An online household brand wants a window cleaning robot for people who can't safely reach the outside of their own windows. The user sets it on the pane, presses one button and lets it work. It holds itself on by suction, wipes as it travels, and wets the glass ahead of it in both directions of travel. The user changes the cloths without tools and lifts the robot off with one hand.

It sells in the middle of its market, so cost matters in every piece, but a robot that falls or leaks costs more than it earns. It travels by parcel, and each return is paid for by the brand.

The maker is a contract moulder of small appliances that buys in motors and electronics. Its moulds take at most two side slides each, and assembly is by hand.

| Target or limit | Value |
|---|---|
| Yearly volume | 60,000 |
| Size on the glass, without cords | at most 325 x 165 x 90 mm |
| Dry mass | at most 1.3 kg |
| Smallest pane | 400 x 400 mm |
| Glass | upright, wet or dry |
| Suction | 3,200 Pa |
| Water on board | 85 ml |
| Rated power | 72 W |
| Supply (given) | 24 V, 3.75 A adapter; 5.5 x 2.1 mm plug with locking nut |
| Holding on after a power cut | at least 15 minutes |
| Safety rope's hold in the robot | 450 N, the jerk of a 1.5 m fall |
| Surroundings | 0 to 40 °C |
| Drop in its box | 0.8 m, any face |

# The design

## What has to stay on the glass

I plan for 1,180 g dry. With 85 g of water that is 1.265 kg, or 12.4 N along the glass. Pressure falls off across a cloth, so I count about 120 cm² of each pad's 154 cm². Suction then gives 2 x 0.012 m² x 3,200 Pa = 77 N. With wet cloth at a friction of about 0.3, two resting pads hold 23 N.

The other cases are swinging the body about one pad, a power cut, and a fall onto the rope.

## Two pads, one fan, worm gears

| Choice | Taken | Rejected, at the brief's limits |
|---|---|---|
| Travel | two round pads that wipe and walk | two 25 mm belts leave 115 mm of a 165 mm width for cloth, and must grip on sprayed glass |
| Fan | one, between the pads | over a pad, its 37.5 mm stack on a drive 56.4 mm high reaches 93.9 mm, above the 90 mm limit |
| Reduction | worm, then one spur pair | four 4:1 spur stages give 256:1 but roll back under the robot's weight |

The pads' axes stand 145 mm apart. Rings of 140 mm leave 5 mm between them, and the two 4 mm cloth edges fill that gap. On a 400 mm pane the pad centres have a 253 mm square to move in, so one pad can swing round the other.

## Turning one pad while the other holds

Swinging the filled robot level takes 12.4 N x 72.5 mm = 0.90 N m, plus about 0.17 N m of seal drag. Spinning a pad takes an estimated 1.2 N m, seal included, on dry glass with a friction of about 0.5.

A 24 V brushed motor drives a single-start worm, a 59-tooth wheel, and an 11:43 spur pair: 59 x 43/11 = 231:1. At an estimated 51% efficiency, 11 mN m gives 1.3 N m at about 28 rpm. The driver's current limit allows 18 mN m, or 2.1 N m.

- **Output gear:** 2.1 N m / 21.5 mm = 98 N on teeth of module 1, 8 mm wide. That is about 26 MPa; PA6's fatigue at that is still to be worked out.
- **Worm:** its thrust reaches 32 N. A 683 ball bearing takes it, so the motor's own bearings don't.
- **Output shaft:** 8 mm steel in a 688 and a 686 bearing, 15 mm apart between centres. A square drives the wheel's steel hub, and an M4 screw clamps steel on steel.

The cleaning ring snaps onto the wheel with six latches, while six lugs carry the torque. The cloth's elastic hem wraps the ring, so neither needs a tool.

## Making 3,200 Pa and keeping it

Both pads open into one chamber under the fan. The blades end 32.9 mm from the axis; at 22,500 rpm they run at 77 m/s. With a pressure factor of 0.45, 0.45 x 1.2 x 77² gives about 3,200 Pa. The estimated 13.4 mN m lies too close to the 14 mN m that the motor and driver give continuously to count as shown.

Blown air must not run back to the eye. A ring on the impeller's shroud runs in a groove of the housing, with three radial gaps of 0.4 mm. This still passes an estimated 1.4 l/s, which I accept so that nothing rubs; the gaps must shrink if suction falls short.

The motor sits in a gusseted cup in the chamber cover. The impeller's brass bush slides on the motor's D-cut shaft and is held by a screw, so it comes off for service without loading the bearings. But the fit's 0.02 mm of play can put it 0.01 mm off centre: 24 mm/s, where balance grade G6.3 allows 6.3, so the fan must be balanced on its own motor, and again after each refit.

Air leaves through a grille in each side. The same sides are drawn in to about 90 mm as the hand grip, so a lifting hand covers some slots.

## Water, and no drips

The tank fills the end opposite the cords. A weighted strainer follows the water to the lowest corner. Two small pumps feed one misting nozzle on each long side, and only the side facing the travel sprays. The strainer's foot valve opens at 0.05 bar, above the 0.02 bar of water over a nozzle, so the tank can't siphon out. But 20 °C of warming adds 0.07 bar to the closed tank, enough to open that valve, so the vent must also release air, but no water.

## When the power or the grip goes

A 14.8 V, 0.7 Ah pack keeps the fan at 19,500 rpm. 10.4 Wh / 26 W is 24 minutes, or about 21 after losses. The suction is then 2,400 Pa and the force 58 N, which needs a friction of 12.4/57.6 = 0.22.

The rope's eye goes round a 4 mm steel pin held at both ends, by the shell below and the cord clamp above. The upper end takes about 240 N on 4 x 2.4 mm, or 25 MPa, so the clamp is glass-filled nylon. It bears on shoulders in the shell, which keep the pull off its screws.

## Pieces, materials and processes

At 60,000 a year moulds pay for nearly every shape.

| Pieces | Material | Process, and what it asks |
|---|---|---|
| Base, shell, top cover, button | ABS | moulded with draft; two slides in the base for the nozzle pockets, two in the shell for the grilles |
| Tank top, tub | PC | moulded, welded at a step joint |
| Wheel | ABS | moulded over a sintered stainless hub |
| Cleaning ring | acetal | moulded; windows under the latches avoid slides |
| Chamber cover, fan housing, fan lid | ABS | moulded, straight pull |
| Impeller, shroud | PA6-GF30 | moulded, welded, balanced |
| Gear cases, lids, cord clamp | PA6-GF30 | moulded; crush ribs grip the gear bearings |
| Worm wheel; output gear | acetal; PA6 | moulded; the worm wheel has no throat, so it can be drawn |
| Worm, impeller bush | brass | turned; the flat in the bush's bore is broached |
| Output shaft | stainless 303 | turned, milled |
| Motor plate | galvanised steel | stamped |
| Fill plug, pump cradles | silicone | pressed |
| Gaskets, seals, rim bands | foam, PET film | die-cut |

Motors, pumps, nozzles, battery, bearings, valves, rope fittings and screws are bought.

## Leads and tubes

No wire crosses a turning joint. The fan's three cores leave through grooves in the throat's rim. Sockets differ by series and number of ways, so no supply, battery, fan, wheel-motor, pump or button lead fits a socket of another kind. Outside the tank, water runs in 2 x 4 mm silicone tube, and another such tube joins the chamber to the pressure sensor.

## Build and service

Build drives, chamber, impeller, tank and top separately. Into the base go seals, chamber, drives, pumps, fan, tank, battery and board. Plug in the top, close it with six screws from below, then fit wheels and rings. The battery lies between foam pads against parcel shocks. A worn rope means opening the housing, the price of a hidden anchor.

## Check against the brief

| Target | Verdict |
|---|---|
| Size | met: 292 x 147 x 81 mm, limit 325 x 165 x 90 |
| Dry mass 1.3 kg | to be tested; 1.18 kg is the plan, not a sum of the pieces |
| 400 mm pane | met: a 253 mm square for a 145 mm swing |
| Upright glass | holding: met on paper, 23 N against 12.4 N. Walking: missed on paper; one resting wet pad gives 0.3 x 38.5 = 11.6 N against 12.4 N, and about 0.6 N m against the 0.90 N m of a level swing, so the turning pad must help, yet it slides all round and carries little of the weight. Release waits for a cloth face that, in trials, lets the filled robot swing through level on wet glass without slipping, and that the wheel motors can still spin on dry glass within 72 W; the model doesn't have this cloth face yet |
| 3,200 Pa | to be tested; no reserve in the estimate |
| 85 ml | missed on paper; about 57 ml in the tub and 30 ml above, so it must be filled to the brim, yet the filling neck traps some 4 ml of air there, which leaves 83 ml, and needs a slot |
| 72 W | to be tested; 2.9 A x 24 V = 70 W |
| Adapter | to be tested; an estimated 3.6 A with both wheels stalled leaves only 4%; the charger gives way first |
| 15 minutes' hold | about 21 estimated; to be tested cold and aged, with larger cells if short |
| Rope, 450 N | to be tested; pin and clamp are sized for it, the ABS shell and its screws not yet |
| 0 to 40 °C | to be tested; fan air cools the wheel motors, and the charger watches the battery's temperature |
| Boxed drop | to be tested, once box and padding are designed |
| Two slides per mould | met: two at most |
| Wetting ahead | not shown across both pads; spray trials must settle nozzle count and tilt |
| One-hand lift | to be tried; the button must be in reach from the 90 mm waist |
| Cost | not costed |

Weak spots: at about 53% efficiency the worm is on the edge of self-locking, so the driver also shorts the resting motor's windings. That slows creep but can't stop it; if trials show any, the worm needs a smaller lead angle. There are no encoders; heading comes from a gyroscope, and window frames are felt as motor current. There is no emergency stop: the button pauses the wheels and leaves the fan on.

design.py (build123d, millimetres) builds the pieces and their assembly, and ends with product, the parts list, where each made piece names the folder of its shop programs. Its other words: bodies: what moves as one, the first standing still; joins: how the copies of a body hold; joints: a tree, each at 0 in the pose drawn; holds_by: the pair that keeps a setting, or hand, or load; stops: copies that meet at the end of a range; couples: gears, screws, belts and cables; cables: drawn only; order: each copy with the way it comes from, and how far; show: about six seconds of the product at work; beside: lies by the product; yearly: how many are made in a year; spec: the ratings, loads, sizes and flows of such a product; drives: what moves each axis; tools: tool points with their payload. Part 1 of 3:

FILE: design.py
"""Twin-pad window cleaning robot: 72 W, 3,200 Pa, 85 ml tank, two nozzles."""
import math
from functools import cache

from build123d import *


# Housing
AXLE_X = 72.5  # each wheel's axis from the middle
BODY_R = 68.5  # round ends of the housing, at the seam
WALL = 2.2
THIN = 1.8  # wall of the inner mouldings
DRAFT = 1
WALL_BLEND, BLEND, RIB_BLEND = WALL / 2, THIN / 2, 0.7  # in the inside corners of the housing, of the inner mouldings, and along ribs
BASE_Z, SEAM_Z = 19, 36
FLOOR_Z = BASE_Z + WALL
BAND_LEAN, SKIRT_LEAN, NECK_LEAN = 6, 8.3, 2.5
BASE_CHAMFER, EDGE_BLEND, MOUTH_BLEND = 3.4, 1.5, 0.4  # the base's chamfer, the blend on it and on the shoulders, and that round wells, pockets and slots
LAP = 1.5  # the shell's tongue in the base's rebate
SHOULDER_Z, SHOULDER_DROP = 58.5, 5.5  # at the ends, and how much lower it would lie at mid-length
NECK_R, NECK_Z = 51.3, 64
WAIST, WAIST_X = 6.3, 64  # the neck is drawn in as a hand grip
SCOOP_Z, SCOOP_KNEE_Z = 38, 45  # the grip's hollow at the skirt, and where it turns up into the neck
SCOOP_X = (37, 51)  # where the shoulder climbs out of the hollow
TOP_Z, DOME_LONG_R, DOME_CROSS_R = 81, 690, 215
COVER_WALL, COVER_RIM, COVER_LIP, SEAM_GAP = 2, 3.3, 0.9, 0.1
LEDGE = 6  # of the shell, under the cover's rim
SLOTS, SLOT_PITCH, SLOT_W, SLOT_TOP_Z, SLOT_FOOT_Z, SLOT_SAG = 13, 4.85, 2, 70.4, 48, 1.6
CASE_SCREWS = [(x, s * y) for x, y in ((-106.5, 49.5), (0, 60), (106.5, 49.5)) for s in (-1, 1)]
CASE_WELL_D, CASE_SEAT_Z = 6.2, 29
CASE_BOSS_Z = CASE_SEAT_Z + 2
COVER_SCREWS = [(s * 90, t * 36) for s in (-1, 1) for t in (-1, 1)]
COVER_SEAT_Z = 62
LABEL, LABEL_T, LABEL_SINK, LABEL_MARGIN = (30, 62), 0.2, 0.8, 4
DRAIN_AT, DRAIN_D = (-112, 39), 2.5
CORD_Z, TAIL_Y, ROPE_Y, TAIL_D, ROPE_D = 63.5, -3.2, 3.2, 4.2, 3.6
TROUGH_X, TROUGH_Y, TROUGH_NECK_Y, TROUGH_Z = (90, 103.2), (-14, 19.5), (-6.5, 11), 60.7  # sunk in the shell's roof for tail and rope
CLAMP_X, CLAMP_SCREW_Y = 96.5, (-10, 15.5)  # the plate that grips the power tail and holds the rope's pin
CLAMP_Z, CLAMP_T, CLAMP_TOOTH = CORD_Z + TAIL_D / 2, 3.6, 0.5
ANCHOR_D, ANCHOR_L, ANCHOR_Z = 4, 10, 58
ANCHOR_AT = (CLAMP_X, ROPE_Y + ROPE_D / 2)
FERRULE_X, FERRULE_L, FERRULE_T, FERRULE_BORE = 105, 13, 1.5, 2.6  # it closes the rope's eye and is pressed into both legs

# Thread-forming screws
SCREW_D, PILOT_D, CLEAR_D, BOSS_D = 2.9, 2.3, 3.4, 6.2
SMALL_D, SMALL_PILOT_D, SMALL_CLEAR_D, SMALL_BOSS_D = 2.2, 1.75, 2.6, 4.6

# Button and light
BUTTON_X, BUTTON_L, BUTTON_W, BUTTON_PLAY, BUTTON_TRAVEL = -72.5, 23, 13.5, 0.2, 0.25
SLEEVE_Z = 73  # lower end of the button's guide
LIGHT_X, LIGHT_L, LIGHT_W = -54.5, 7, 2
SWITCH_W, SWITCH_BODY_H, SWITCH_H = 6, 3.5, 4.3
KEY_PAD_D, KEY_PAD_T = 3.5, 1.5  # foam between stem and plunger takes up 0.3 of scatter either way
BOARD_T, BOARD_HOLE_D, KEY_HOLE_D = 1.6, 3.2, 2.4
KEY_BOARD_Z = SLEEVE_Z - 1 - SWITCH_H - BOARD_T
KEY_BOARD_X, KEY_BOARD_W = (-82, -43), 33
KEY_WIRES = [(KEY_BOARD_X[1] - 3, 3.6 * k) for k in range(-2, 3)]
KEY_SCREWS = [(BUTTON_X, -12.5), (BUTTON_X, 12.5)]

# Tank and spray
TANK_R, TANK_BACK_X, TANK_BACK_R, TANK_CORNER = 58.5, -92, 72, 5
TANK_GAP = 0.2
TUB_R, TUB_Z, TUB_WALL, TUB_CORNER, TANK_JOINT_Z = 61.9, 22.5, 2, 8, 50.5  # the tank goes on under the shell
WELD_R, WELD_LEDGE, WELD_CORNER, WELD_RIM_T = 62.1, 3, 10, 3  # the rims that horn and nest bear on
WELD_LIP, WELD_STEP, WELD_TONGUE, DIRECTOR = 0.9, 1.2, 1.1, 0.4  # a step joint; it stands as before welding, which melts the energy director down
TUB_TOP_Z = TANK_JOINT_Z - DIRECTOR
TANK_FLANGE_Z = TANK_JOINT_Z + THIN
FILL_X, FILL_D, PLUG_W, PLUG_NOSE_X, PLUG_SINK, PLUG_T, PLUG_TAB = -108, 11, 19, -119, 0.8, 1.5, 2.4
PLUG_REAR_X, NAIL_DEEP = TANK_BACK_X - 0.4, 4.5
VENT_AT, VENT_D = (-117, 14), 2.4
OUTLET_AT, OUTLET_D, BUNG_D = (-98, -35, 38), 9, 6  # the boss for the grommet that the water leaves by
FORK_X, FORK_ARM, FORK_ANGLE = 3.5, 11, 25  # the Y-piece in it
PICKUP_AT, PICKUP_D, PICKUP_L = (-118, 17), 8, 12  # the weighted strainer follows the water, however the robot hangs
TUBE_D, BARB_D = 4, 2.9  # for silicone tube 2 x 4
NOZZLE_X, NOZZLE_Z, NOZZLE_TILT = 60, 29.2, 20
POCKET_D, POCKET_FLOOR_D, POCKET_DEEP = 12.4, 5.6, 7
NOZZLE_HEAD_D, NOZZLE_HEAD_H, NOZZLE_SHANK_D, NOZZLE_GRIP, NOZZLE_L, NOZZLE_BORE, JET_D = 4.5, 1.6, 3.3, 3.5, 8, 1.4, 0.3
TIP_D, TIP_T, SWIRL_D, SWIRL_H, FEED_X = 3, 0.8, 0.9, 0.4, 0.8  # the nozzle's steel tip
HOLDER_W, HOLDER_T, HOLDER_Y, HOLDER_Z = 17, 1.5, (-7, 5.6), 22.4  # behind the wall
PUMP_D, PUMP_L, PUMP_HEAD_L, PUMP_PORT_Z, PUMP_PORT_L, PUMP_Z = 15.9, 31.6, 13, 3, 6, 40  # on a 030 motor
PUMPS = [(-32, -42, -1), (82, 38, 1)]  # front face's x, axis y, and the side of the cradle's ear
CRADLE_X, CRADLE_W, CRADLE_T, CRADLE_EAR_Y, CRADLE_Z, CRADLE_EAR_T = 6.5, 10, 1.8, 13.5, 30.2, 2.5
CRADLE_SLEEVE_D, CRADLE_SLEEVE_H, WASHER = 4.8, 2.2, (3.2, 7, 0.5)  # the screw clamps on the sleeve, not on the rubber

# Cloth, cleaning ring and wheel
CLOTH_T, HEM_R, CLOTH_PINCH = 4, 53.5, 0.3  # the elastic draws it that much into the rim
RING_R, RIM_W, RIM_TOP_Z, RIM_GROOVES = 70, 3, 8, 90
RING_BORE_R, FLANGE_Z, FLANGE_T, RING_RIBS, RIB_T = 45.5, 11.3, 1.9, 24, 1.3
COLLAR_R, COLLAR_T, COLLAR_TOP_Z, COLLAR_STEP, BAY_ANGLE = 49.5, 1.4, 18.2, 1.2, 30
LATCHES, LATCH_W, LATCH_THINNING, SLIT_W, BARB = 6, 5.5, 0.2, 1.1, 0.6
WHEEL_PLAY, COLLAR_LEAD_IN, WHEEL_LEAD_IN = 0.25, 0.7, 0.4
WHEEL_R = COLLAR_R - WHEEL_PLAY
WHEEL_Z, WHEEL_TOP_Z, CATCH_Z, WHEEL_RIM_Z = 11.6, 14.1, 16.4, 17.9
HUB_DISC_R, AIR_R, BAND_R, BAND_T, BAND_SEAT_Z, BAND_LIP = 20.5, 31, 43.6, 2, 12.7, 1.1
WHEEL_RIBS, WHEEL_RIB_T, RIB_START_R, RIB_STEP_R, RIB_LOW_Z = 12, 1.7, 7, 36, 6
HUB_D, HUB_TOP_Z, SLEEVE_TOP_Z = 20, 22.5, 21.5
INSERT_NOSE_D, INSERT_FLATS, INSERT_D, INSERT_FLANGE_Z, SHAFT_Z = 7.6, 15, 11.6, (13.1, 18), 15  # the steel hub in the wheel
HUB_HOLE_D, HUB_PLAY = 4.3, 0.1
WHEEL_TURN = (-114, -76)  # where a latch of each ring stands
WELL_R, WELL_Z, WELL_BEAD_R = 33.5, 25, 26  # the round well over each wheel, the top of its roof, and the bead under that
SEAL_R, SEAL_T, SEAL_FACE_T = (36.5, 43), 6, 0.5

# Wheel drive, along its own x (the worm's axis) and y from the wheel's axis
DRIVE_TURN = -20
SPUR_M, GEAR_TEETH, PINION_TEETH, SHIFT = 1, 43, 11, 0.4  # the pinion's teeth are shifted out and the gear's in, to be equally strong
WORM_M, WORM_WHEEL_TEETH, WORM_PITCH_D = 0.6, 59, 7
GEAR_BACKLASH, PINION_BACKLASH, WORM_WHEEL_BACKLASH = 0.16, 0.04, 0.04  # off each tooth
LEAD = math.pi * WORM_M
MOTOR_X, MOTOR_Y, SPLIT_Z = -1, 38, 42.5  # the motor's face and axis; case and lid part at its axis
PIN_Y = MOTOR_Y - (WORM_PITCH_D + WORM_M * WORM_WHEEL_TEETH) / 2
PIN_X = math.sqrt((SPUR_M * (GEAR_TEETH + PINION_TEETH) / 2) ** 2 - PIN_Y**2)
PIN_D, PIN_L, PIN_Z, PIN_BOSS_D, PIN_BOSS_Z, PIN_FOOT_Z = 4, 20, 28.2, 7.6, 31.6, 27.4  # case and lid each hold one end of the worm wheel's pin
CASE_Z, GEAR_Z, GEAR_W, WORM_WHEEL_W, WORM_WHEEL_WEB = 28.5, 31.5, 8, 5, 2.2
PINION_Z = PIN_BOSS_Z + 0.2
GEAR_ROOM_R, WHEEL_ROOM_R, WORM_ROOM_END = 22.8, 19, 31
LID_ROOM_Z = 47.5
LOWER_BEARING, LOWER_BEARING_Z = (8, 16, 5), 25.5  # 688, with rubber seals that keep the vacuum
UPPER_BEARING, UPPER_BEARING_Z = (6, 13, 5), 40.6  # 686
SEAT_PLAY, CRUSH, CRUSH_RIBS = 0.2, 0.09, 8  # on the diameter: a moulded seat is wide, and its ribs grip
SPIGOT_D, SPIGOT_Z, SEAL_PAD_R, SEAL_PAD_Z = 20, 23.8, 14.6, 27.1
SHAFT_COLLAR_D, GEAR_SQUARE, WHEEL_SQUARE, SHAFT_TAP_L = 9.2, 6.6, 6.4, 9
WORM_X, WORM_HUB_L, WORM_RELIEF, WORM_END_X, WORM_NECK_D = 2, 9, 3, 29.2, 4.2
WORM_BORE_D, WORM_BORE_L, WORM_GROOVE_TIP = 2.28, 10.5, 0.45
MOTOR_D, MOTOR_L, MOTOR_CAP_L, MOTOR_TAB_L, MOTOR_TAB_Y = 27.7, 32.6, 5.5, 5, 9.1  # 365 can
MOTOR_BOSS_D, MOTOR_SHAFT_D, MOTOR_SHAFT_L, MOTOR_SCREW_Y = 10, 2.3, 12, 8
PLATE, PLATE_T, PLATE_CORNER, PLATE_HOLE_D = (28, 15), 1.21, 1, 2.8
WORM_BEARING, WORM_BEARING_X = (3, 7, 3), 32  # 683: it takes the worm's thrust both ways, 32 N at most, and spares the motor
DRIVE_SCREWS = [(3, -28), (-23, 16.5), (18, 50.5)]  # through lid and case into the base
LID_SCREWS = [(28.5, -6), (40.5, 31.5)]
LID_POSTS = [(-14, -13), (-14, 13)]  # along the robot's own x and y: they carry the tank or the main board
EAR_T = 2

# Vacuum chamber and fan
PLENUM_HALF_W, PLENUM_END_X, WINDOW_R, WINDOW_WEB = 32, 61, 21, 9
DECK_Z, DECK_TOP_Z, DECK_END_X, DECK_HALF_W, DECK_NOTCH_R = 26, 28, 66.5, 36, 15.5
GASKET_T, GASKET_W = 1.5, 4.5
DECK_SCREWS = [(-48, -41), (28, -41), (48, 41), (-28, 41)]  # away from the throat, so that the fan is softly borne
DECK_BOSS_Z = 28.5
DECK_PADS = [(s * x, s * y) for x, y in ((57, 12), (60, -28), (40, -31)) for s in (-1, 1)]  # under the gear cases, which press the deck's ends on the gasket
THROAT_R, THROAT_TOP_Z = 22, 49.5
FAN_POSTS = [(s * 12, t * 29) for s in (-1, 1) for t in (-1, 1)]
FAN_POST_Z = 48
TAP_AT, TAP_TOP_Z = (38, 27), 35
FAN_SEAT_Z, FAN_PILOT_R, FAN_PILOT_Z, FAN_GUSSETS = 29, 14.7, 32.4, 8
FAN_CORE_D, FAN_CORE_PITCH = 1.2, 2.4  # the cores of the motor's lead lie in grooves under the fan's gasket
VOLUTE_Z, VOLUTE_TOP_Z, VOLUTE_R, OUTLET_HALF_W, VOLUTE_HALF_W = 50.5, 64.5, 39, 27, 41.5
COOLING_Y, COOLING_Z = (31.5, 39.5), 55  # the windows that blow on the wheel motors
VOLUTE_SCREWS = [(s * 34.5, t * 26) for s in (-1, 1) for t in (-1, 1)]
IMPELLER_R, EYE_R, SHROUD_Z, BLADE_Z, BACK_Z, IMPELLER_T, BLADES, BLADE_T, BLADE_SWEEP = 34, 15, 53, 54.5, 61.5, 1.5, 9, 1.3, 62
EYE_WALL, MAZE_GAP, MAZE_T, MAZE_H = 1.4, 0.4, 1.1, 2  # the labyrinth round the eye: its three gaps, its walls, and the height of the shroud's ring
MAZE_LIP_R = EYE_R + EYE_WALL + MAZE_GAP  # inside the housing's lip
MAZE_RING_R = MAZE_LIP_R + MAZE_T + MAZE_GAP  # inside the shroud's ring
SHEAR, SHEAR_DEEP = 0.3, 0.5  # the blades' shear joint; it stands as before welding, which sinks them by its depth
FAN_MOTOR_D, FAN_FOOT_D, FAN_MOTOR_H, FAN_RELIEF_D = 27.9, 25.7, 18, 6.5
FAN_SHAFT_D, FAN_SHAFT_CUT, FAN_SHAFT_PLAY, FAN_SHAFT_L, FAN_SHAFT_TAP_L = 5, 4.5, 0.02, 13, 7  # a D-cut shaft, tapped M3
BUSH_D, BUSH_L, BUSH_MOUTH_D, BUSH_GROOVE = 7.6, FAN_SHAFT_L + 0.5, 5.8, (9, 10.5, 0.4)
BUSH_Z = FAN_SEAT_Z + FAN_MOTOR_H
BUSH_TOP_Z = BUSH_Z + BUSH_L
FAN_MOTOR_SCREWS = [(-8, 0), (8, 0), (0, -9.5), (0, 9.5)]

# Electrics
BATTERY, BATTERY_AT, BATTERY_Z, PAD_T = (31, 50, 21), (114, -2), 28, 2  # four 503048 cells
PAD = (16, 30)
MAIN_BOARD_Z = TANK_JOINT_Z
MAIN_BOARD = [(44, -18), (124, -18), (124, 20), (115, 24), (115, 33), (98, 47), (44, 47)]
DECK_POST = (50, 30)
BOARD_POST = (109.5, 27.5)
BOARD_SCREWS = [(AXLE_X - x, -y) for x, y in LID_POSTS] + [DECK_POST, BOARD_POST]
SOCKETS = {"supply": ("XH", 4, (78, 42.5)), "battery": ("XH", 5, (74.5, -13)), "fan": ("XH", 3, (64.5, 42.5)), "cord-end motor": ("XH", 2, (76, -5)), "tank-end motor": ("XH", 2, (50, 19)),
           "near pump": ("PH", 2, (59, 17)), "far pump": ("PH", 2, (99.5, 27)), "button": ("PH", 5, (73, 17))}  # JST series, ways, and the middle of the pins: each kind of lead has its own
PIN_PITCH, SOCKET_END, SOCKET_SIDES = {"XH": 2.5, "PH": 2}, {"XH": 2.45, "PH": 1.95}, {"XH": (-3.4, 2.35), "PH": (-2.8, 1.7)}  # the body's ends and sides, from the pins
SOCKET_H, MATED_H, SOCKET_WALL = {"XH": 7, "PH": 6}, {"XH": 9.8, "PH": 8}, {"XH": 0.8, "PH": 0.5}
SENSOR_AT, SENSOR_PORT_H = (51.5, 41), 9.5

# What lies by the robot
SOCKET_AT, SOCKET_TURN, DC_SOCKET_D, DC_SOCKET_L = (362, 23), 33, 12.5, 50
HANK_AT, HANK_TURN, HANK_L, HANK_R, HANK_LOOPS, HANK_WRAPS = (241, -58), -110, 98, 14, 15, 5
HOOK_AT, HOOK_TURN = (254, -90), -75
SNAP_HOOK_L, SNAP_HOOK_WIRE, SNAP_HOOK_WIDE, SNAP_HOOK_EYE, SNAP_HOOK_LOW, SNAP_HOOK_TIP = 50, 5, 25, 8, 8.5, 27.5  # DIN 5299 C

SIDES = (-1, 1)
AXLES = [(s * AXLE_X, 0) for s in SIDES]
DRIVES = [Pos(-AXLE_X, 0) * Rot(0, 0, DRIVE_TURN), Pos(AXLE_X, 0) * Rot(0, 0, 180 + DRIVE_TURN)]
NOZZLE_MOUTH_Y = BODY_R - (SEAM_Z - NOZZLE_Z) * math.tan(math.radians(BAND_LEAN))
NOZZLES = [Rot(0, 0, a) * Pos(-NOZZLE_X, -NOZZLE_MOUTH_Y, NOZZLE_Z) * Rot(90 + NOZZLE_TILT, 0, 0) * Pos(0, 0, -POCKET_DEEP) for a in (0, 180)]
OUTLET = Pos(*OUTLET_AT) * Rot(0, 90, 0)
PICKUP = Pos(*PICKUP_AT, TUB_Z + TUB_WALL + PICKUP_D / 2) * Rot(-90, 0, 0) * Pos(0, 0, -5)
ON_BASE = (Align.CENTER, Align.CENTER, Align.MIN)
CUT, KEEP = Mode.SUBTRACT, Mode.INTERSECT


# Features that the mouldings share

def tan(angle):
    return math.tan(math.radians(angle))


def polar(r, angle):
    return r * math.cos(math.radians(angle)), r * math.sin(math.radians(angle))


def placed(place, x, y, z=0):
    return tuple((place * Pos(x, y, z)).position)


def drafted(outline, z0, z1, lean=DRAFT):
    """The outline at z0, narrowing toward z1."""
    solids = []
    for face in outline.faces():
        prism = Solid.extrude(face.moved(Pos(0, 0, z0)), (0, 0, z1 - z0))
        sides = [f for f in prism.faces() if abs(f.normal_at().Z) < 0.5]
        solids.append(prism.draft(sides, Plane((0, 0, z0), z_dir=(0, 0, z1 - z0)), lean) if lean else prism)
    return solids


def posts(places, d, z0, z1, lean=DRAFT):
    """Round bosses or core pins, d across at z0 and narrowing toward z1."""
    high = abs(z1 - z0)
    planes = [Plane((p[0], p[1], z0), z_dir=(0, 0, z1 - z0)) for p in places]
    return [Solid.make_cone(d / 2, d / 2 - high * tan(lean), high, p) if lean else Solid.make_cylinder(d / 2, high, p) for p in planes]


def bosses(places, d, root, tip):
    """Bosses that are d across at their tips."""
    return posts(places, d, tip, root, -DRAFT)


def pilots(places, mouth, floor, d=PILOT_D):
    """Cored holes for thread-forming screws, d across where the thread grips."""
    return posts(places, d + 0.1, mouth, floor, 0.55)


def ribs(lines, t, root, tip):
    """Straight ribs, t thick at their tips."""
    with BuildSketch() as plan:
        for a, b in lines:
            with Locations(Pos((a[0] + b[0]) / 2, (a[1] + b[1]) / 2) * Rot(0, 0, math.degrees(math.atan2(b[1] - a[1], b[0] - a[0])))):
                Rectangle(math.dist(a, b), t)
    return drafted(plan.sketch, tip, root, -0.6)


def section(profile):
    """An upright face from its corners (x, z); a third number rounds that corner."""
    with BuildSketch() as outline:
        Polygon(*[p[:2] for p in profile], align=None)
        for p in profile:
            if len(p) == 3:
                fillet(outline.vertices().sort_by_distance(p[:2])[0], p[2])
    return outline.sketch.face().rotate(Axis.X, 90)


def turned(*profile, angle=360):
    """A ring or a sector about z from its section (r, z)."""
    return Solid.revolve(section(profile).rotate(Axis.Z, -angle / 2), angle, Axis.Z)


def fin(profile, t, root, tip):
    """A radial rib with that outline (r, z), t thick at its tip."""
    reach = [p[0] for p in profile]
    blade = ribs([((min(reach) - 1, 0), (max(reach) + 1, 0))], t, root, tip)[0]
    return blade & Solid.extrude(section(profile).moved(Pos(0, -2 * t)), (0, 4 * t, 0))


def stadium(r, half=AXLE_X, x=0):
    with BuildSketch() as plan:
        with Locations((x, 0)):
            SlotCenterToCenter(2 * half, 2 * r)
    return plan.sketch


def panel(x, y, r=0):
    """A rectangle between two x and two y."""
    with BuildSketch() as plan:
        with Locations((sum(x) / 2, sum(y) / 2)):
            Rectangle(abs(x[1] - x[0]), abs(y[1] - y[0]))
        if r:
            fillet(plan.vertices(), r)
    return plan.sketch


def slab(x, y, z):
    return Solid.make_box(abs(x[1] - x[0]), abs(y[1] - y[0]), abs(z[1] - z[0]), Plane((min(x), min(y), min(z))))


def annulus(r0, r1, t):
    with BuildPart() as ring:
        with BuildSketch():
            Circle(r1)
            Circle(r0, mode=CUT)
        extrude(amount=t)
    return ring.part


def around(solid, count, start=0):
    return [solid.rotate(Axis.Z, start + k * 360 / count) for k in range(count)]


def floors(part, z):
    return part.faces().filter_by(Plane.XY).filter_by_position(Axis.Z, z - 0.01, z + 0.01)


def roots(part, z):
    """The edges round all that stands on the floor at z."""
    return [edge for floor in floors(part, z) for wire in floor.inner_wires() for edge in wire.edges()]


def corners_of(part, z):
    """The edges where the floor at z meets the walls round it."""
    return [edge for floor in floors(part, z) for edge in floor.outer_wire().edges()]


def between(edges, r0, r1, places=((0, 0),)):
    """The edges whose middles lie, in plan, between r0 and r1 from one of the places."""
    return edges.filter_by(lambda edge: any(r0 < math.dist(tuple(edge @ 0.5)[:2], p) < r1 for p in places))


def over(edges, z):
    return edges.filter_by(lambda edge: edge.bounding_box().min.Z > z)


def under(edges, z):
    return edges.filter_by(lambda edge: edge.bounding_box().max.Z < z)


def uprights(part, least):
    """The edges that rise by least or more."""
    return part.edges().filter_by(lambda edge: abs((edge @ 1).Z - (edge @ 0).Z) >= least)


def rounded(solid, z, r):
    """The solid with its end at z rounded off all round."""
    return solid.fillet(r, corners_of(solid, z))


# The sculpted skin

def ease(x, x0, x1):
    """0 up to x0 and 1 from x1, with a smooth rise between."""
    return (1 - math.cos(math.pi * min(max((x - x0) / (x1 - x0), 0), 1))) / 2


def stations():
    """Places round the housing: x on the centre line, the way outward, and the run along the outline."""
    along = [0, 8, 16, 24, 30, 34, 37, 40, 43, 46, 49, 52, 55, 60, 66]
    quarter = [(x, 90, x) for x in along] + [(AXLE_X, a, AXLE_X + math.radians(90 - a) * NECK_R) for a in (90, 84, 76, 65, 52, 39, 26, 13, 0)]
    run = quarter[-1][2]
    half = quarter + [(x, -a, 2 * run - s) for x, a, s in quarter[-2::-1]]
    ring = half + [(-x, a + 180 if x >= 0 else a, 2 * run + s) for x, a, s in half[1:]]
    return [(x, Vector(*polar(1, a)), s) for x, a, s in ring]


def neck_r(x):
    return NECK_R - WAIST * (1 - ease(abs(x), 0, WAIST_X))


def flank(x, out, count=17):
    """The section at one station: in from beyond the skirt over the shoulder or the grip's hollow, through the cove and up the neck."""
    reach = abs(x + out.X * BODY_R) / (AXLE_X + BODY_R)
    shoulder = SHOULDER_Z - SHOULDER_DROP * (1 - reach**3)
    step, blend = ease(abs(x), *SCOOP_X), ease(abs(x), 5, WAIST_X)
    edge = Vector(BODY_R, SCOOP_Z + (shoulder - 0.4 - SCOOP_Z) * step)
    knee_z = SCOOP_KNEE_Z + (shoulder + 1.2 * (1 - reach**3) - SCOOP_KNEE_Z) * blend
    knee, top = (Vector(neck_r(x) + (NECK_Z - z) * tan(NECK_LEAN), z) for z in (knee_z, TOP_Z + 3))
    start = edge + (edge - knee).normalized() * 5
    cove = 8 + 4 * (1 - reach**3) + 9 * (1 - blend)
    a, b = knee + (start - knee).normalized() * cove, knee + (top - knee).normalized() * cove
    path = Wire([Edge.make_line(start, a), Edge.make_bezier(a, knee, b), Edge.make_line(b, top)])
    return [Vector(x, 0, p.Y) + out * p.X for p in (path.position_at(k / (count - 1)) for k in range(count))]


@cache
def flanks():
    return [flank(x, out) for x, out, _ in stations()[:-1]]


def loop(points):
    return Wire([Edge.make_spline(points, periodic=True, parameters=[s for *_, s in stations()])])


@cache
def crown(inset=0):
    """All that lies under the shoulders and inside the neck, less a wall of inset."""
    grid, rails = flanks(), []
    for j in range(len(grid[0])):
        rail = []
        for i, section in enumerate(grid):
            up = section[min(j + 1, len(section) - 1)] - section[max(j - 1, 0)]
            normal = up.cross(grid[(i + 1) % len(grid)][j] - grid[i - 1][j]).normalized()
            rail.append(section[j] - normal * inset)
        rails.append(rail)
    rails[-1] = [Vector(p.X, p.Y, TOP_Z + 3) for p in rails[-1]]
    foot, wires = loop([Vector(p.X, p.Y, BASE_Z) for p in rails[0]]), [loop(rail) for rail in rails]
    faces = [Face(foot), *Shell.make_loft([foot, wires[0]], ruled=True).faces(), *Shell.make_loft(wires).faces(), Face(wires[-1])]
    return Solid(Shell(faces)).fix()


def neck_outline(grow, z):
    return loop([Vector(x, 0, z) + out * (neck_r(x) + grow) for x, out, _ in stations()[:-1]])


def dome_z(x, y=0):
    return TOP_Z - x * x / (2 * DOME_LONG_R) - y * y / (2 * DOME_CROSS_R)


@cache
def dome(drop=0):
    """All that lies under the cover's crown, lowered by drop."""
    a, b = AXLE_X + BODY_R + 5, BODY_R + 5
    sag_x, sag_y = TOP_Z - dome_z(a), TOP_Z - dome_z(0, b)
    poles = [[(i * a, j * b, TOP_Z - drop + (-sag_x if i else sag_x) + (-sag_y if j else sag_y)) for j in (-1, 0, 1)] for i in (-1, 0, 1)]
    return Solid.extrude(Face.make_bezier_surface(poles), (0, 0, -TOP_Z))


def tank_plan(r, grow=0, corner=TANK_CORNER, back=0):
    """The tank's lens: an arc about the wheel in front, a flatter one behind."""
    with BuildSketch() as plan:
        with Locations((-AXLE_X, 0)):
            Circle(r + grow)
        with Locations(Pos(TANK_BACK_X - TANK_BACK_R, 0) * Rot(0, 0, 180)):
            Circle(TANK_BACK_R + back + grow, mode=KEEP)
        fillet([v for v in plan.vertices() if abs(v.Y) > 20], corner + grow)
    return plan.sketch


def tub_plan(grow=0):
    return tank_plan(TUB_R, grow, TUB_CORNER, 0.6)


def weld_plan(inset=0, wide=0):
    """The outline of the tank's welded rims, or a band of that width inside it."""
    outline = tank_plan(WELD_R, -inset, WELD_CORNER, WELD_LEDGE)
    return outline - weld_plan(inset + wide) if wide else outline


def skirt(inset=0, z0=SEAM_Z):
    return drafted(stadium(BODY_R - inset + (SEAM_Z - z0) * tan(SKIRT_LEAN)), z0, TOP_Z + 1, SKIRT_LEAN)


def flank_y(x, z):
    """How far the side lies from the centre line at that place."""
    points = flank(x, Vector(0, 1), 60)
    a, b = next((a, b) for a, b in zip(points, points[1:]) if b.Z > z)
    return a.Y + (b.Y - a.Y) * (z - a.Z) / (b.Z - a.Z)


@cache
def grille():
    """The slide's blades for the slots in the near side; each widens at the skin, to bevel its slot."""
    def outline(x, foot, r, level):
        low, high = foot + SLOT_W / 2, SLOT_TOP_Z - SLOT_W / 2
        side = [(r, low + (high - low) * j / 8) for j in range(9)]
        ends = [[(polar(r, a)[0], z + polar(r, a)[1]) for a in range(start, start + 181, 30)] for z, start in ((high, 0), (low, 180))]
        runs = [side, ends[0], [(-u, z) for u, z in side[::-1]], ends[1]]
        return Wire([Edge.make_spline([(x + u, -level(x + u, z), z) for u, z in run], parameters=list(range(len(run)))) for run in runs])

    blades, r = [], SLOT_W / 2
    levels = [(r - 0.15, lambda x, z: NECK_R - WAIST - 2 * WALL), (r, lambda x, z: flank_y(x, z) - 1.5 * MOUTH_BLEND),
              (r + 1.5 * MOUTH_BLEND, lambda x, z: flank_y(x, z) + 0.75 * MOUTH_BLEND), (r + 1.5 * MOUTH_BLEND + 0.25, lambda x, z: BODY_R + 5)]
    for k in range(SLOTS):
        x, foot = (k - SLOTS // 2) * SLOT_PITCH, SLOT_FOOT_Z + SLOT_SAG * (2 * k / (SLOTS - 1) - 1) ** 2
        blades.append(Solid.make_loft([outline(x, foot, *level) for level in levels], ruled=True))
    return blades


def trough(grow=0):
    """The room for tail and rope, grown by a wall: a wide head for the clamp, open inward, and a neck that leads to the notches."""
    with BuildSketch() as plan:
        add(panel((AXLE_X, TROUGH_X[1] + grow), (TROUGH_Y[0] - grow, TROUGH_Y[1] + grow)))
        add(panel((AXLE_X, 2 * AXLE_X), (TROUGH_NECK_Y[0] - grow, TROUGH_NECK_Y[1] + grow)))
        with Locations(AXLES[1]):
            Circle(NECK_R - WALL - 0.2 + 5 * grow, mode=KEEP)
        fillet(plan.vertices(), BLEND + 0.4 + grow)
    room = rounded(drafted(plan.sketch, CLAMP_Z + 7, TROUGH_Z - grow)[0], TROUGH_Z - grow, BLEND + grow)
    return room & drafted(panel((TROUGH_X[0], 2 * AXLE_X), (-BODY_R, BODY_R)), CLAMP_Z + 7, SHOULDER_Z, 3 if grow else 0)[0]


def cord_notches():
    """Tail and rope drop into them with their plugs and eye on; the cover closes them."""
    with BuildPart() as notches:
        with BuildSketch(Plane.YZ.offset(AXLE_X + NECK_R)):
            for y, d in ((TAIL_Y, TAIL_D), (ROPE_Y, ROPE_D)):
                with Locations((y, CORD_Z)):
                    Circle(d / 2 + 0.2)
                    Trapezoid(d + 0.4, 6, 90 + DRAFT, align=(Align.CENTER, Align.MIN))
        extrude(amount=5, both=True)
    return notches.solids()


def clamp_screws():
    return [(CLAMP_X, y) for y in CLAMP_SCREW_Y]


def roof_opening():
    with BuildSketch() as plan:
        add(Face(neck_outline(-LEDGE, 0)))
        with Locations(*COVER_SCREWS):
            Circle(BOSS_D / 2 + 5.5, mode=CUT)
        add(panel((TROUGH_X[0], 2 * AXLE_X), (-BODY_R, BODY_R)), mode=CUT)
        add(panel((-2 * AXLE_X, TANK_BACK_X - 8), (-30, 30)))
    return plan.sketch


def toward_wall(x, y, r):
    """The point at r from the centre line, straight outward from x, y."""
    cx = max(-AXLE_X, min(AXLE_X, x))
    k = r / math.hypot(x - cx, y)
    return cx + (x - cx) * k, y * k


@cache
def shell_core(inset):
    with BuildPart() as body:
        add(skirt(inset, SEAM_Z - 5 if inset else SEAM_Z))
        add(crown(inset), mode=KEEP)
        add(dome(COVER_RIM + SEAM_GAP + inset * 0.9), mode=KEEP)
        if not inset:
            fillet([e for e in body.edges() if SEAM_Z + 1 < e.bounding_box().min.Z < SHOULDER_Z], EDGE_BLEND)
        elif inset == WALL:
            fillet(over(body.edges(), SEAM_Z) - uprights(body, 25), WALL_BLEND)
    return body.part


@cache
def make_shell(slotted=True):
    with BuildPart() as room:
        add(shell_core(WALL))
        corner = Solid.make_cylinder(MOTOR_D / 2 + 0.1, MOTOR_CAP_L, Plane((MOTOR_X - MOTOR_L - 0.6, MOTOR_Y, SPLIT_Z), z_dir=(1, 0, 0)))
        add([corner.moved(drive) for drive in DRIVES])  # 0.6 of room round each motor's end cap
        # inside: bosses for the case screws, cups for the cover's, and the trough with the anchor's boss
        add(bosses(CASE_SCREWS, BOSS_D - 0.2, SHOULDER_Z + 2, SEAM_Z - 6), mode=CUT)
        add(ribs([(p, toward_wall(*p, BODY_R)) for p in CASE_SCREWS if p[0]], 1.1, SHOULDER_Z + 1, SEAM_Z + 1), mode=CUT)
        fillet(over(between(uprights(room, 12), 0, BOSS_D / 2 + 0.5, CASE_SCREWS), SEAM_Z), RIB_BLEND)
        add(bosses(COVER_SCREWS, BOSS_D + 4, TOP_Z, COVER_SEAT_Z - THIN), mode=CUT)
        fillet(over(between(room.edges(), 0, BOSS_D, COVER_SCREWS), COVER_SEAT_Z), BLEND)
        add([trough(THIN), *bosses([ANCHOR_AT], ANCHOR_D + 4, TROUGH_Z, ANCHOR_Z - 1.4)], mode=CUT)
    with BuildPart() as tongue:
        add(drafted(stadium(BODY_R - WALL / 2 - 0.15), SEAM_Z, SEAM_Z - LAP))
        add(drafted(stadium(BODY_R - WALL + 0.01), SEAM_Z - LAP, SEAM_Z, 0), mode=CUT)
        add(nozzle_bays(1.5, BASE_Z), mode=CUT)
    with BuildPart() as shell:
        add(shell_core(0))
        add(room.part, mode=CUT)
        add(tongue.part)
        add(bosses(CASE_SCREWS, BOSS_D - 0.4, SEAM_Z, CASE_BOSS_Z))
        add([pin for p in CASE_SCREWS for pin in pilots([p], CASE_BOSS_Z, SHOULDER_Z - 6.5 if p[0] else CASE_BOSS_Z + 8.2)], mode=CUT)
        add([trough(), *cord_notches()], mode=CUT)
        add(bosses(clamp_screws(), SMALL_BOSS_D, TROUGH_Z, CLAMP_Z) + bosses([ANCHOR_AT], ANCHOR_D + 4, TROUGH_Z, CORD_Z - ROPE_D / 2 - 0.2))
        add(ribs([((CLAMP_X, TAIL_Y - 3), (CLAMP_X, TAIL_Y + 3))], 1.6, TROUGH_Z, CORD_Z - TAIL_D / 2 + 0.3))  # the tail's saddle
        add(pilots(clamp_screws(), CLAMP_Z, CLAMP_Z - 5.4, SMALL_PILOT_D) + posts([ANCHOR_AT], ANCHOR_D - 0.05, ANCHOR_Z, CORD_Z, 0), mode=CUT)
        add(posts(COVER_SCREWS, BOSS_D + 0.5, COVER_SEAT_Z, TOP_Z, -DRAFT), mode=CUT)
        add(posts(COVER_SCREWS, CLEAR_D, COVER_SEAT_Z - 3, COVER_SEAT_Z, 0), mode=CUT)
        add(drafted(roof_opening(), NECK_Z, TOP_Z, 0)[0].cut(dome(COVER_RIM + 3)), mode=CUT)
        add(drafted(tank_plan(TANK_R, TANK_GAP), TANK_FLANGE_Z, TOP_Z, 0), mode=CUT)
        if slotted:
            add([blade for near in grille() for blade in around(near, 2)], mode=CUT)
    return shell.part


def button_plan(grow=0):
    return stadium(BUTTON_W / 2 + grow, (BUTTON_L - BUTTON_W) / 2, BUTTON_X)


def light_plan(grow=0):
    return stadium(LIGHT_W / 2 + grow, (LIGHT_L - LIGHT_W) / 2, LIGHT_X)


def cover_body(grow, eased=False):
    """The cover's outline as a solid that leans in like the neck; eased, it breaks the edge that it makes with the crown."""
    def rail(back, rise):
        points = [Vector(x, 0) + out * (neck_r(x) + grow - back) for x, out, _ in stations()[:-1]]
        return loop([p + Vector(0, 0, dome_z(p.X, p.Y) + rise) for p in points])

    edge = [rail(0, -0.9), rail(0.3, -0.35), rail(1.8, 0.45)] if eased else []
    return Solid.make_loft([neck_outline(grow + 0.4, COVER_SEAT_Z - (1 if eased else 2)), *edge, neck_outline(grow - (2 if eased else 0.35), TOP_Z + 2)], ruled=True)


@cache
def make_cover():
    with BuildPart() as room:
        add(cover_body(COVER_LIP - COVER_WALL))
        add(dome(COVER_WALL), mode=KEEP)
        # inside: bosses for its own screws and the button board's, guides for the button and the light
        add(bosses(COVER_SCREWS, BOSS_D, TOP_Z, COVER_SEAT_Z) + bosses(KEY_SCREWS, SMALL_BOSS_D, TOP_Z, KEY_BOARD_Z + BOARD_T), mode=CUT)
        add(drafted(button_plan(BUTTON_PLAY + 1.5), SLEEVE_Z, TOP_Z, -DRAFT) + drafted(light_plan(1.5), SLEEVE_Z + 2, TOP_Z, -DRAFT), mode=CUT)
    with BuildPart() as cover:
        add(cover_body(COVER_LIP, eased=True))
        add(dome(), mode=KEEP)
        add(dome(COVER_RIM) - cover_body(-2 * COVER_WALL), mode=CUT)
        add(room.part, mode=CUT)
        add(pilots(COVER_SCREWS, COVER_SEAT_Z, COVER_SEAT_Z + 8.3), mode=CUT)
        add(pilots(KEY_SCREWS, KEY_BOARD_Z + BOARD_T, KEY_BOARD_Z + 7.3, SMALL_PILOT_D), mode=CUT)
        add(drafted(button_plan(BUTTON_PLAY), SLEEVE_Z, TOP_Z, 0.6), mode=CUT)
        add(drafted(light_plan(0.15), SLEEVE_Z + 2, TOP_Z, 0.6), mode=CUT)
        add(drafted(tank_plan(TANK_R, TANK_GAP), TANK_FLANGE_Z, TOP_Z, 0), mode=CUT)
    return cover.part


def make_button():
    with BuildPart() as button:
        add(drafted(button_plan(), SLEEVE_Z, TOP_Z))
        add(dome(-0.2), mode=KEEP)
        add(drafted(button_plan(1.3), SLEEVE_Z, SLEEVE_Z - 1.2, 0))  # the flange keeps it in the cover
        add(drafted(button_plan(-1.3), SLEEVE_Z - 1.2, TOP_Z)[0] & dome(1.3), mode=CUT)
        add(bosses([(BUTTON_X, 0)], 2.4, dome_z(BUTTON_X) - 0.6, SLEEVE_Z))
    return button.part


def make_light_window():
    with BuildPart() as window:
        add(drafted(light_plan(), SLEEVE_Z + 2, TOP_Z, 0.6))
        add(dome(), mode=KEEP)
        add(drafted(light_plan(1), SLEEVE_Z + 2, SLEEVE_Z + 0.8, 0))
        add(drafted(light_plan(), SLEEVE_Z + 0.8, KEY_BOARD_Z + BOARD_T + 1.8))  # light pipe down to the lamp
    return window.part


def plug_plan(grow=0):
    return stadium(PLUG_W / 2 + grow, 12, PLUG_NOSE_X + PLUG_W / 2 + 12)


@cache
def tank_head(inset):
    with BuildPart() as head:
        add(drafted(tank_plan(TANK_R, -inset), TANK_FLANGE_Z - 5 * bool(inset), TOP_Z, 0.9))
        if inset:
            add(crown(inset), mode=KEEP)
        else:
            lip = turned((0, NECK_Z + 1), (NECK_R - 0.5, NECK_Z + 1), (NECK_R + COVER_LIP + 0.1, NECK_Z + 2.4), (NECK_R + COVER_LIP - 0.1, TOP_Z - 6), (0, TOP_Z - 6))
            add([(head.part & crown()).fuse(head.part & lip.moved(Pos(-AXLE_X, 0)))], mode=Mode.REPLACE)
        add(dome(inset * 1.1), mode=KEEP)
        if inset == THIN:
            fillet(over(head.edges(), TANK_FLANGE_Z), BLEND)
    return head.part


def tank_ears():
    return [(x - AXLE_X, y) for x, y in LID_POSTS]


@cache
def make_tank_top():
    fill, tongue_z = [(FILL_X, 0)], TANK_JOINT_Z - WELD_STEP
    with BuildSketch() as flange:
        add(weld_plan())
        for x, y in tank_ears():
            add(stadium(4.2, 3.5, x - 3.5).moved(Pos(0, y)))
    with BuildPart() as top:
        add(tank_head(0))
        add(drafted(flange.sketch, TANK_JOINT_Z, TANK_FLANGE_Z))  # welded to the tub
        fillet(roots(top, TANK_FLANGE_Z), BLEND)
        add(drafted(weld_plan(WELD_LIP + 0.1, WELD_TONGUE), TANK_JOINT_Z, tongue_z, 0))
        add(drafted(weld_plan(WELD_LIP + 0.3, 0.6), tongue_z, tongue_z - DIRECTOR, 30))  # the energy director, all round
        add(tank_head(THIN), mode=CUT)
        add(bosses(fill, FILL_D + 3, TOP_Z, dome_z(FILL_X) - 5.5)[0] & dome(1.3))
        add(bosses([VENT_AT], VENT_D + 2.6, TOP_Z, dome_z(*VENT_AT) - 4)[0] & dome(1.3))
        add(drafted(plug_plan(0.2), NECK_Z, TOP_Z, 0)[0].cut(dome(PLUG_SINK)), mode=CUT)
        add(posts(fill, FILL_D, dome_z(FILL_X) - 5.5, TOP_Z, -DRAFT), mode=CUT)
        add(posts([VENT_AT], VENT_D - 0.1, NECK_Z, TOP_Z, -DRAFT) + posts([VENT_AT], VENT_D + 2.4, dome_z(*VENT_AT) - 0.5, TOP_Z, -DRAFT), mode=CUT)
        add(posts(tank_ears(), CLEAR_D, TANK_JOINT_Z, TANK_FLANGE_Z, 0), mode=CUT)
    return top.part


def plug_tab():
    """The arch that rises at the plug's rear."""
    rear = PLUG_REAR_X
    with BuildPart() as tab:
        with BuildSketch(Plane.XZ):
            with BuildLine():
                rise = ThreePointArc((rear - 9, dome_z(rear - 9) + 0.4), (rear - 4, dome_z(rear - 4) + 1.2), (rear - 0.8, dome_z(rear) + PLUG_TAB + 0.4))
                Polyline(rise @ 1, (rear, dome_z(rear) + PLUG_TAB + 0.4), (rear, dome_z(rear) - 0.3), (rear - 9, dome_z(rear - 9) - 0.3), rise @ 0)
            make_face()
        extrude(amount=PLUG_W / 2 - 1.5, both=True)
        with Locations(Location((rear - 5, 0, dome_z(rear) + PLUG_TAB + 0.3 - 11), (0, 90, 0))):
            Cylinder(11, 12, mode=KEEP)
    return tab.part


def nail_hollow():
    """Under the arch, open to the rear: a fingernail lifts the plug there."""
    rear, z = PLUG_REAR_X, dome_z(PLUG_REAR_X)
    roof = section([(rear - NAIL_DEEP - 1, z - 3), (rear + 1, z - 3), (rear + 1, z + 2), (rear - NAIL_DEEP, z - 0.7)])
    return Solid.extrude(roof.moved(Pos(0, -PLUG_W / 2)), (0, PLUG_W, 0)) & Solid.make_cylinder(9.8, 12, Plane((rear - 8, 0, z + PLUG_TAB + 0.3 - 11), z_dir=(1, 0, 0)))


def make_fill_plug():
    seat = dome_z(FILL_X)
    with BuildPart() as plug:
        add(drafted(plug_plan(), NECK_Z, TOP_Z, 0))
        add(drafted(tank_plan(TANK_R, -0.3), NECK_Z, TOP_Z, 0), mode=KEEP)
        add(dome(PLUG_SINK - PLUG_T), mode=KEEP)
        add(dome(PLUG_SINK), mode=CUT)
        add(plug_tab())
        add(nail_hollow(), mode=CUT)
        add(posts([(FILL_X, 0)], FILL_D + 0.6, seat - 5.3, TOP_Z, 0)[0] & dome(0))  # the stopper is squeezed in the tank's neck
        chamfer(plug.edges().group_by(Axis.Z)[0], 0.6)
        add(posts([(FILL_X, 0)], FILL_D - 3.4, seat - 5.3, seat - 1.6), mode=CUT)
    return plug.part


def make_tank_vent():
    """A duckbill valve that lets air follow the water."""
    with BuildPart() as vent:
        add(turned((0.4, 1.2), (1.6, 1.2), (2.3, 0.7), (2.3, 0), (VENT_D / 2 + 0.1, 0), (VENT_D / 2 + 0.1, -3.4), (VENT_D / 2 - 0.5, -5.5), (0.1, -5.5), (0.4, -3.4)))
    return vent.part


def nozzle_pocket(grow=0):
    flare = (POCKET_D - POCKET_FLOOR_D) / 2 / POCKET_DEEP
    floor, deep = POCKET_FLOOR_D / 2 + grow, POCKET_DEEP + 4
    return turned((0, 0), (floor, 0), (floor + flare * deep, deep), (0, deep))


def behind_wall(gap=0):
    """All that lies more than gap behind the near wall, seen from the near nozzle."""
    wall = Pos(0, WALL - BODY_R, SEAM_Z) * Rot(BAND_LEAN, 0, 0)
    return slab((-2 * AXLE_X, 0), (gap, BODY_R), (-BODY_R, BODY_R)).moved(NOZZLES[0].inverse() * wall)


def pocket_mouth():
    """The bevel where the pocket meets the outside of the wall."""
    rims = [(nozzle_pocket(grow) & behind_wall(deep - WALL)).faces().filter_by(GeomType.PLANE).sort_by(SortBy.AREA)[-1].outer_wire()
            for grow, deep in ((-MOUTH_BLEND, 2 * MOUTH_BLEND), (2 * MOUTH_BLEND, -MOUTH_BLEND))]
    return Solid.make_loft(rims, ruled=True)


def make_nozzle_holder():
    """The deep part of a nozzle's pocket, bonded to the inside of the wall."""
    # a piece of its own, since the base's slide draws level and the pocket slants
    boss, wall = NOZZLE_SHANK_D / 2 + 1.5, 1.4
    outline = panel((-HOLDER_W / 2, HOLDER_W / 2), HOLDER_Y, 1)
    with BuildPart() as holder:
        add(turned((0, 0.2 - NOZZLE_GRIP), (boss - 0.1, 0.2 - NOZZLE_GRIP), (boss, -2.1), (POCKET_D / 2 + wall, POCKET_DEEP), (0, POCKET_DEEP)))
        add(drafted(outline, 0, POCKET_DEEP + 2, 0)[0].cut(behind_wall(HOLDER_T)))
        add(drafted(outline, -NOZZLE_L, POCKET_DEEP + 2, 0)[0] & behind_wall(), mode=KEEP)
        add(nozzle_pocket(), mode=CUT)
        add(posts([(0, 0)], NOZZLE_SHANK_D + 0.1, 0, -NOZZLE_GRIP, 0), mode=CUT)  # the gap takes the glue that seals the nozzle
    return holder.part


def nozzle_bays(grow, z):
    return [slab((s * NOZZLE_X - HOLDER_W / 2 - grow, s * NOZZLE_X + HOLDER_W / 2 + grow), (s * BODY_R / 2, s * 2 * BODY_R), (z, SEAM_Z)) for s in SIDES]


def tray(inset):
    with BuildPart() as body:
        add(drafted(stadium(BODY_R - inset), SEAM_Z, BASE_Z + inset, BAND_LEAN))
        chamfer(body.edges().group_by(Axis.Z)[0], BASE_CHAMFER - 0.55 * inset)
        if not inset:
            fillet([e for group in body.edges().filter_by(Plane.XY).group_by(Axis.Z)[:2] for e in group], EDGE_BLEND)
    return body.part


def well(grow):
    """The round wells over the wheels, grown by a wall."""
    return posts(AXLES, 2 * (WELL_R + grow), BASE_Z, WELL_Z - THIN + grow, 4)


def air_windows():
    with BuildSketch() as plan:
        for x, y in AXLES:
            with Locations((x, y)):
                Circle(WELL_R + 4)
                Circle(WINDOW_R, mode=CUT)
        Rectangle(2 * PLENUM_END_X, 2 * PLENUM_HALF_W - 0.4, mode=KEEP)
        Rectangle(4 * AXLE_X, 2 * WINDOW_WEB, mode=CUT)
        fillet(plan.vertices(), 1.5)
    return drafted(plan.sketch, FLOOR_Z, WELL_Z + 1, -DRAFT)


def cradle_screws():
    return [(x + CRADLE_X, y + side * CRADLE_EAR_Y) for x, y, side in PUMPS]

@cache
def make_base():
    drive_screws = [placed(d, *p)[:2] for d in DRIVES for p in DRIVE_SCREWS]
    bx, by = BATTERY_AT
    with BuildPart() as room:
        add(tray(WALL))
        add(drafted(stadium(BODY_R - WALL / 2), SEAM_Z, SEAM_Z - LAP - 0.2)[0].cut(*nozzle_bays(1.2, BASE_Z)))
        add([bay & drafted(stadium(BODY_R - WALL), SEAM_Z, BASE_Z, BAND_LEAN)[0] for bay in nozzle_bays(0.3, HOLDER_Z)])
        add(ribs([((s * NOZZLE_X + t * (HOLDER_W / 2 + 1), s * BODY_R), (s * NOZZLE_X + t * (HOLDER_W / 2 + 1), s * (BODY_R - 6.5))) for s in SIDES for t in SIDES], 1.2, BASE_Z, SEAM_Z - 3), mode=CUT)
        add(bosses(CASE_SCREWS, CASE_WELL_D + 2.6, BASE_Z, CASE_BOSS_Z + 1.2), mode=CUT)
        add(ribs([(p, toward_wall(*p, BODY_R)) for p in CASE_SCREWS], 4, BASE_Z, CASE_BOSS_Z), mode=CUT)
    with BuildPart() as base:
        add(tray(0))
        add(room.part, mode=CUT)
        add(well(THIN))
        # inside: walls of the vacuum chamber, bosses, saddles for motors and pumps, the battery's pocket
        add(ribs([((-PLENUM_END_X - 5, s * (PLENUM_HALF_W + 1)), (PLENUM_END_X + 5, s * (PLENUM_HALF_W + 1))) for s in SIDES], THIN, BASE_Z + 1, WELL_Z))
        add(bosses(DECK_SCREWS, BOSS_D - 0.4, BASE_Z + 1, DECK_BOSS_Z))
        add(bosses(drive_screws, BOSS_D - 0.4, BASE_Z + 1, SPLIT_Z - EAR_T))
        add(bosses(cradle_screws(), BOSS_D - 0.4, BASE_Z + 1, CRADLE_Z) + posts(cradle_screws(), CRADLE_SLEEVE_D, CRADLE_Z, CRADLE_Z + CRADLE_SLEEVE_H))
        for (x, y, _), ear in zip(PUMPS, cradle_screws()):
            add(ribs([(ear, (ear[0], y)), ((x + CRADLE_X - 4, y), (x + CRADLE_X + 4, y))], 1.3, BASE_Z + 1, CRADLE_Z))
        add(bosses([BOARD_POST], BOSS_D - 0.4, BASE_Z + 1, MAIN_BOARD_Z))
        saddle_x = MOTOR_X - MOTOR_L + MOTOR_CAP_L + 4
        for drive in DRIVES:
            saddle = ribs([((saddle_x, MOTOR_Y - 9), (saddle_x, MOTOR_Y + 9))], 1.3, BASE_Z + 1, SPLIT_Z - MOTOR_D / 2 + 2.5)[0]
            add(saddle.cut(Solid.make_cylinder(MOTOR_D / 2 + 0.3, MOTOR_L, Plane((-MOTOR_L, MOTOR_Y, SPLIT_Z), z_dir=(1, 0, 0)))).moved(drive))
        add(ribs([((bx + dx, by - 17), (bx + dx, by + 17)) for dx in (-3, 10)], 1.3, BASE_Z + 1, BATTERY_Z - PAD_T + 0.5))
        add(ribs([((bx + 1, by + s * (BATTERY[1] / 2 + 1.2)), (bx + 10, by + s * (BATTERY[1] / 2 + 1.2))) for s in SIDES], 1.4, BASE_Z + 1, BATTERY_Z + 10))
        add(well(0), mode=CUT)
        bead = turned((WELL_BEAD_R - 1, WELL_Z - THIN), (WELL_BEAD_R - 0.6, WELL_Z - THIN - 1), (WELL_BEAD_R + 0.6, WELL_Z - THIN - 1), (WELL_BEAD_R + 1, WELL_Z - THIN))
        add([bead.moved(Pos(*axle)) for axle in AXLES])
        add(air_windows(), mode=CUT)
        add(posts(AXLES, SPIGOT_D + 0.6, BASE_Z, WELL_Z, 0), mode=CUT)
        add(pilots(DECK_SCREWS, DECK_BOSS_Z, DECK_BOSS_Z - 8.2), mode=CUT)
        add(pilots(drive_screws, SPLIT_Z - EAR_T, WELL_Z + 1), mode=CUT)
        add(pilots(cradle_screws(), CRADLE_Z, CRADLE_Z - 8) + posts(cradle_screws(), SCREW_D + 0.25, CRADLE_Z + CRADLE_SLEEVE_H, CRADLE_Z), mode=CUT)
        add(pilots([BOARD_POST], MAIN_BOARD_Z, MAIN_BOARD_Z - 10), mode=CUT)
        add(posts(CASE_SCREWS, CASE_WELL_D + 0.3, BASE_Z, CASE_SEAT_Z, 0.6) + posts(CASE_SCREWS, CASE_WELL_D + 0.3 + 2 * MOUTH_BLEND, BASE_Z, BASE_Z + 1, 45), mode=CUT)
        add(posts(CASE_SCREWS, CLEAR_D, CASE_SEAT_Z, SEAM_Z, 0), mode=CUT)
        add(posts(CASE_SCREWS, BOSS_D, CASE_BOSS_Z, SEAM_Z - 2, -10), mode=CUT)
        add(drafted(panel(*[(-s / 2 - LABEL_MARGIN, s / 2 + LABEL_MARGIN) for s in LABEL], 4), BASE_Z, BASE_Z + LABEL_SINK, 60), mode=CUT)
        add(posts([DRAIN_AT], DRAIN_D, BASE_Z, FLOOR_Z, 0) + posts([DRAIN_AT], DRAIN_D + 1.4, BASE_Z, BASE_Z + 0.8, 42), mode=CUT)
        add([cut.moved(place) for cut in (nozzle_pocket(), pocket_mouth()) for place in NOZZLES], mode=CUT)
    return base.part


def make_label():
    with BuildPart() as label:
        extrude(panel(*[(-s / 2, s / 2) for s in LABEL], 2), LABEL_T)
    return label.part


# Wheel, ring and cloth

def rim_plan(grow):
    """The wheel's rim with its six driving lugs, grown outward."""
    r = WHEEL_R + grow
    lug_angle = BAY_ANGLE - 2 * math.degrees((WHEEL_PLAY - grow) / WHEEL_R)
    with BuildSketch() as lug:
        with Locations(Rot(0, 0, 180)):
            Circle(r + COLLAR_STEP)
        Polygon((0, 0), polar(2 * r, -lug_angle / 2), polar(2 * r, lug_angle / 2), align=None, mode=KEEP)
    with BuildSketch() as plan:
        Circle(r)
        with PolarLocations(0, LATCHES):
            add(lug.sketch)
    return plan.sketch


def hub_hexagon():
    with BuildSketch() as hexagon:
        RegularPolygon(INSERT_FLATS / 2, 6, major_radius=False)
        fillet(hexagon.vertices(), 1.5)
    return hexagon.sketch


def hub_insert():
    """The steel hub's outside: a nose for the screw's head, a hexagon that drives the wheel, and a barrel round the shaft."""
    with BuildPart() as insert:
        add(posts([(0, 0)], INSERT_NOSE_D, WHEEL_Z, INSERT_FLANGE_Z[0], 0) + drafted(hub_hexagon(), *INSERT_FLANGE_Z, 0) + posts([(0, 0)], INSERT_D, INSERT_FLANGE_Z[1], HUB_TOP_Z, 0))
    return insert.part


@cache
def make_wheel_hub():
    """The wheel is moulded over it; the screw clamps it on the shaft's end, steel on steel."""
    with BuildPart() as hub:
        add(hub_insert())
        add(drafted(square_drive(LOWER_BEARING[0] + HUB_PLAY, WHEEL_SQUARE + HUB_PLAY), SHAFT_Z, HUB_TOP_Z, 0), mode=CUT)
        add(drafted(square_drive(LOWER_BEARING[0] + HUB_PLAY + 0.6, WHEEL_SQUARE + HUB_PLAY + 0.6), HUB_TOP_Z, HUB_TOP_Z - 0.35, 45), mode=CUT)
        add(posts([(0, 0)], HUB_HOLE_D, WHEEL_Z, SHAFT_Z, 0), mode=CUT)
    return hub.part


@cache
def make_wheel():
    web = [(RIB_START_R, WHEEL_Z), (HUB_DISC_R - 1.5, RIB_LOW_Z), (RIB_STEP_R, RIB_LOW_Z), (RIB_STEP_R + 0.3, CLOTH_T + 0.1),
           (BAND_R - 0.4, CLOTH_T + 0.1), (BAND_R - 0.2, WHEEL_TOP_Z), (RIB_START_R, WHEEL_TOP_Z)]
    gusset = [(HUB_D / 2 - 1, WHEEL_TOP_Z), (HUB_DISC_R - 2, WHEEL_TOP_Z), (HUB_DISC_R - 2.1, WHEEL_TOP_Z + 0.8), (HUB_D / 2 - 1, INSERT_FLANGE_Z[1] + 1.8)]
    neck, shoulder = INSERT_D / 2 + 1.6, INSERT_FLANGE_Z[1] + 2
    with BuildPart() as wheel:
        add(drafted(rim_plan(0), WHEEL_Z + WHEEL_LEAD_IN, WHEEL_Z, 45) + drafted(rim_plan(0), WHEEL_Z + WHEEL_LEAD_IN, WHEEL_TOP_Z, 0) + drafted(rim_plan(0), WHEEL_TOP_Z, WHEEL_RIM_Z, 0.6))
        add(drafted(rim_plan(-1.5), WHEEL_TOP_Z, WHEEL_RIM_Z, -0.6), mode=CUT)
        add(around(slab((WHEEL_R - 2, WHEEL_R + 2), (-LATCH_W / 2 - 1, LATCH_W / 2 + 1), (CATCH_Z, WHEEL_RIM_Z)), LATCHES), mode=CUT)  # a notch in each lug for a latch
        add(turned((BAND_R, WHEEL_Z), (WHEEL_R - 0.9, WHEEL_Z), (WHEEL_R - 0.9, BAND_SEAT_Z), (BAND_R, BAND_SEAT_Z)), mode=CUT)
        add(around(turned((BAND_R + 1, WHEEL_Z), (COLLAR_R + 2, WHEEL_Z), (COLLAR_R + 2, BAND_SEAT_Z), (BAND_R + 1, BAND_SEAT_Z), angle=BAY_ANGLE - 6), LATCHES), mode=CUT)
        add(annulus(BAND_R - BAND_LIP, BAND_R, BAND_LIP).moved(Pos(0, 0, WHEEL_Z - BAND_LIP)))  # the lip inside the band
        add(turned((HUB_DISC_R, WHEEL_Z), (AIR_R, WHEEL_Z), (AIR_R - 0.1, WHEEL_TOP_Z), (HUB_DISC_R + 0.1, WHEEL_TOP_Z)), mode=CUT)
        add(around(fin(web, WHEEL_RIB_T - 0.2, WHEEL_TOP_Z, CLOTH_T), WHEEL_RIBS))
        face = floors(wheel, WHEEL_Z).edges()
        fillet([edge for edge in face.filter_by(GeomType.LINE) if edge.length > 5] + between(face, AIR_R + 1, BAND_R).filter_by(GeomType.CIRCLE), RIB_BLEND)
        # behind: the sleeve that runs in the base's well, and the boss round the steel hub
        add(turned((AIR_R + 0.2, WHEEL_TOP_Z), (AIR_R + 1.7, WHEEL_TOP_Z), (AIR_R + 1.55, SLEEVE_TOP_Z), (AIR_R + 0.35, SLEEVE_TOP_Z)))
        add(turned((0, WHEEL_TOP_Z), (HUB_D / 2 + 0.1, WHEEL_TOP_Z), (HUB_D / 2, shoulder), (neck, shoulder + 1), (neck - 0.05, HUB_TOP_Z), (0, HUB_TOP_Z)))
        add(around(fin(gusset, 1.3, WHEEL_TOP_Z, HUB_TOP_Z), LATCHES, 30))
        back = floors(wheel, WHEEL_TOP_Z).edges()
        fillet(between(back, 0, HUB_DISC_R - 1) + between(back, AIR_R + 1, WHEEL_R), RIB_BLEND)
        add(hub_insert(), mode=CUT)
        add(posts([polar(5.6, 45 + 90 * k) for k in range(4)], 1.2, WHEEL_Z, INSERT_FLANGE_Z[0], 0), mode=CUT)  # left by the pins that carry the hub in the mould
    return wheel.part
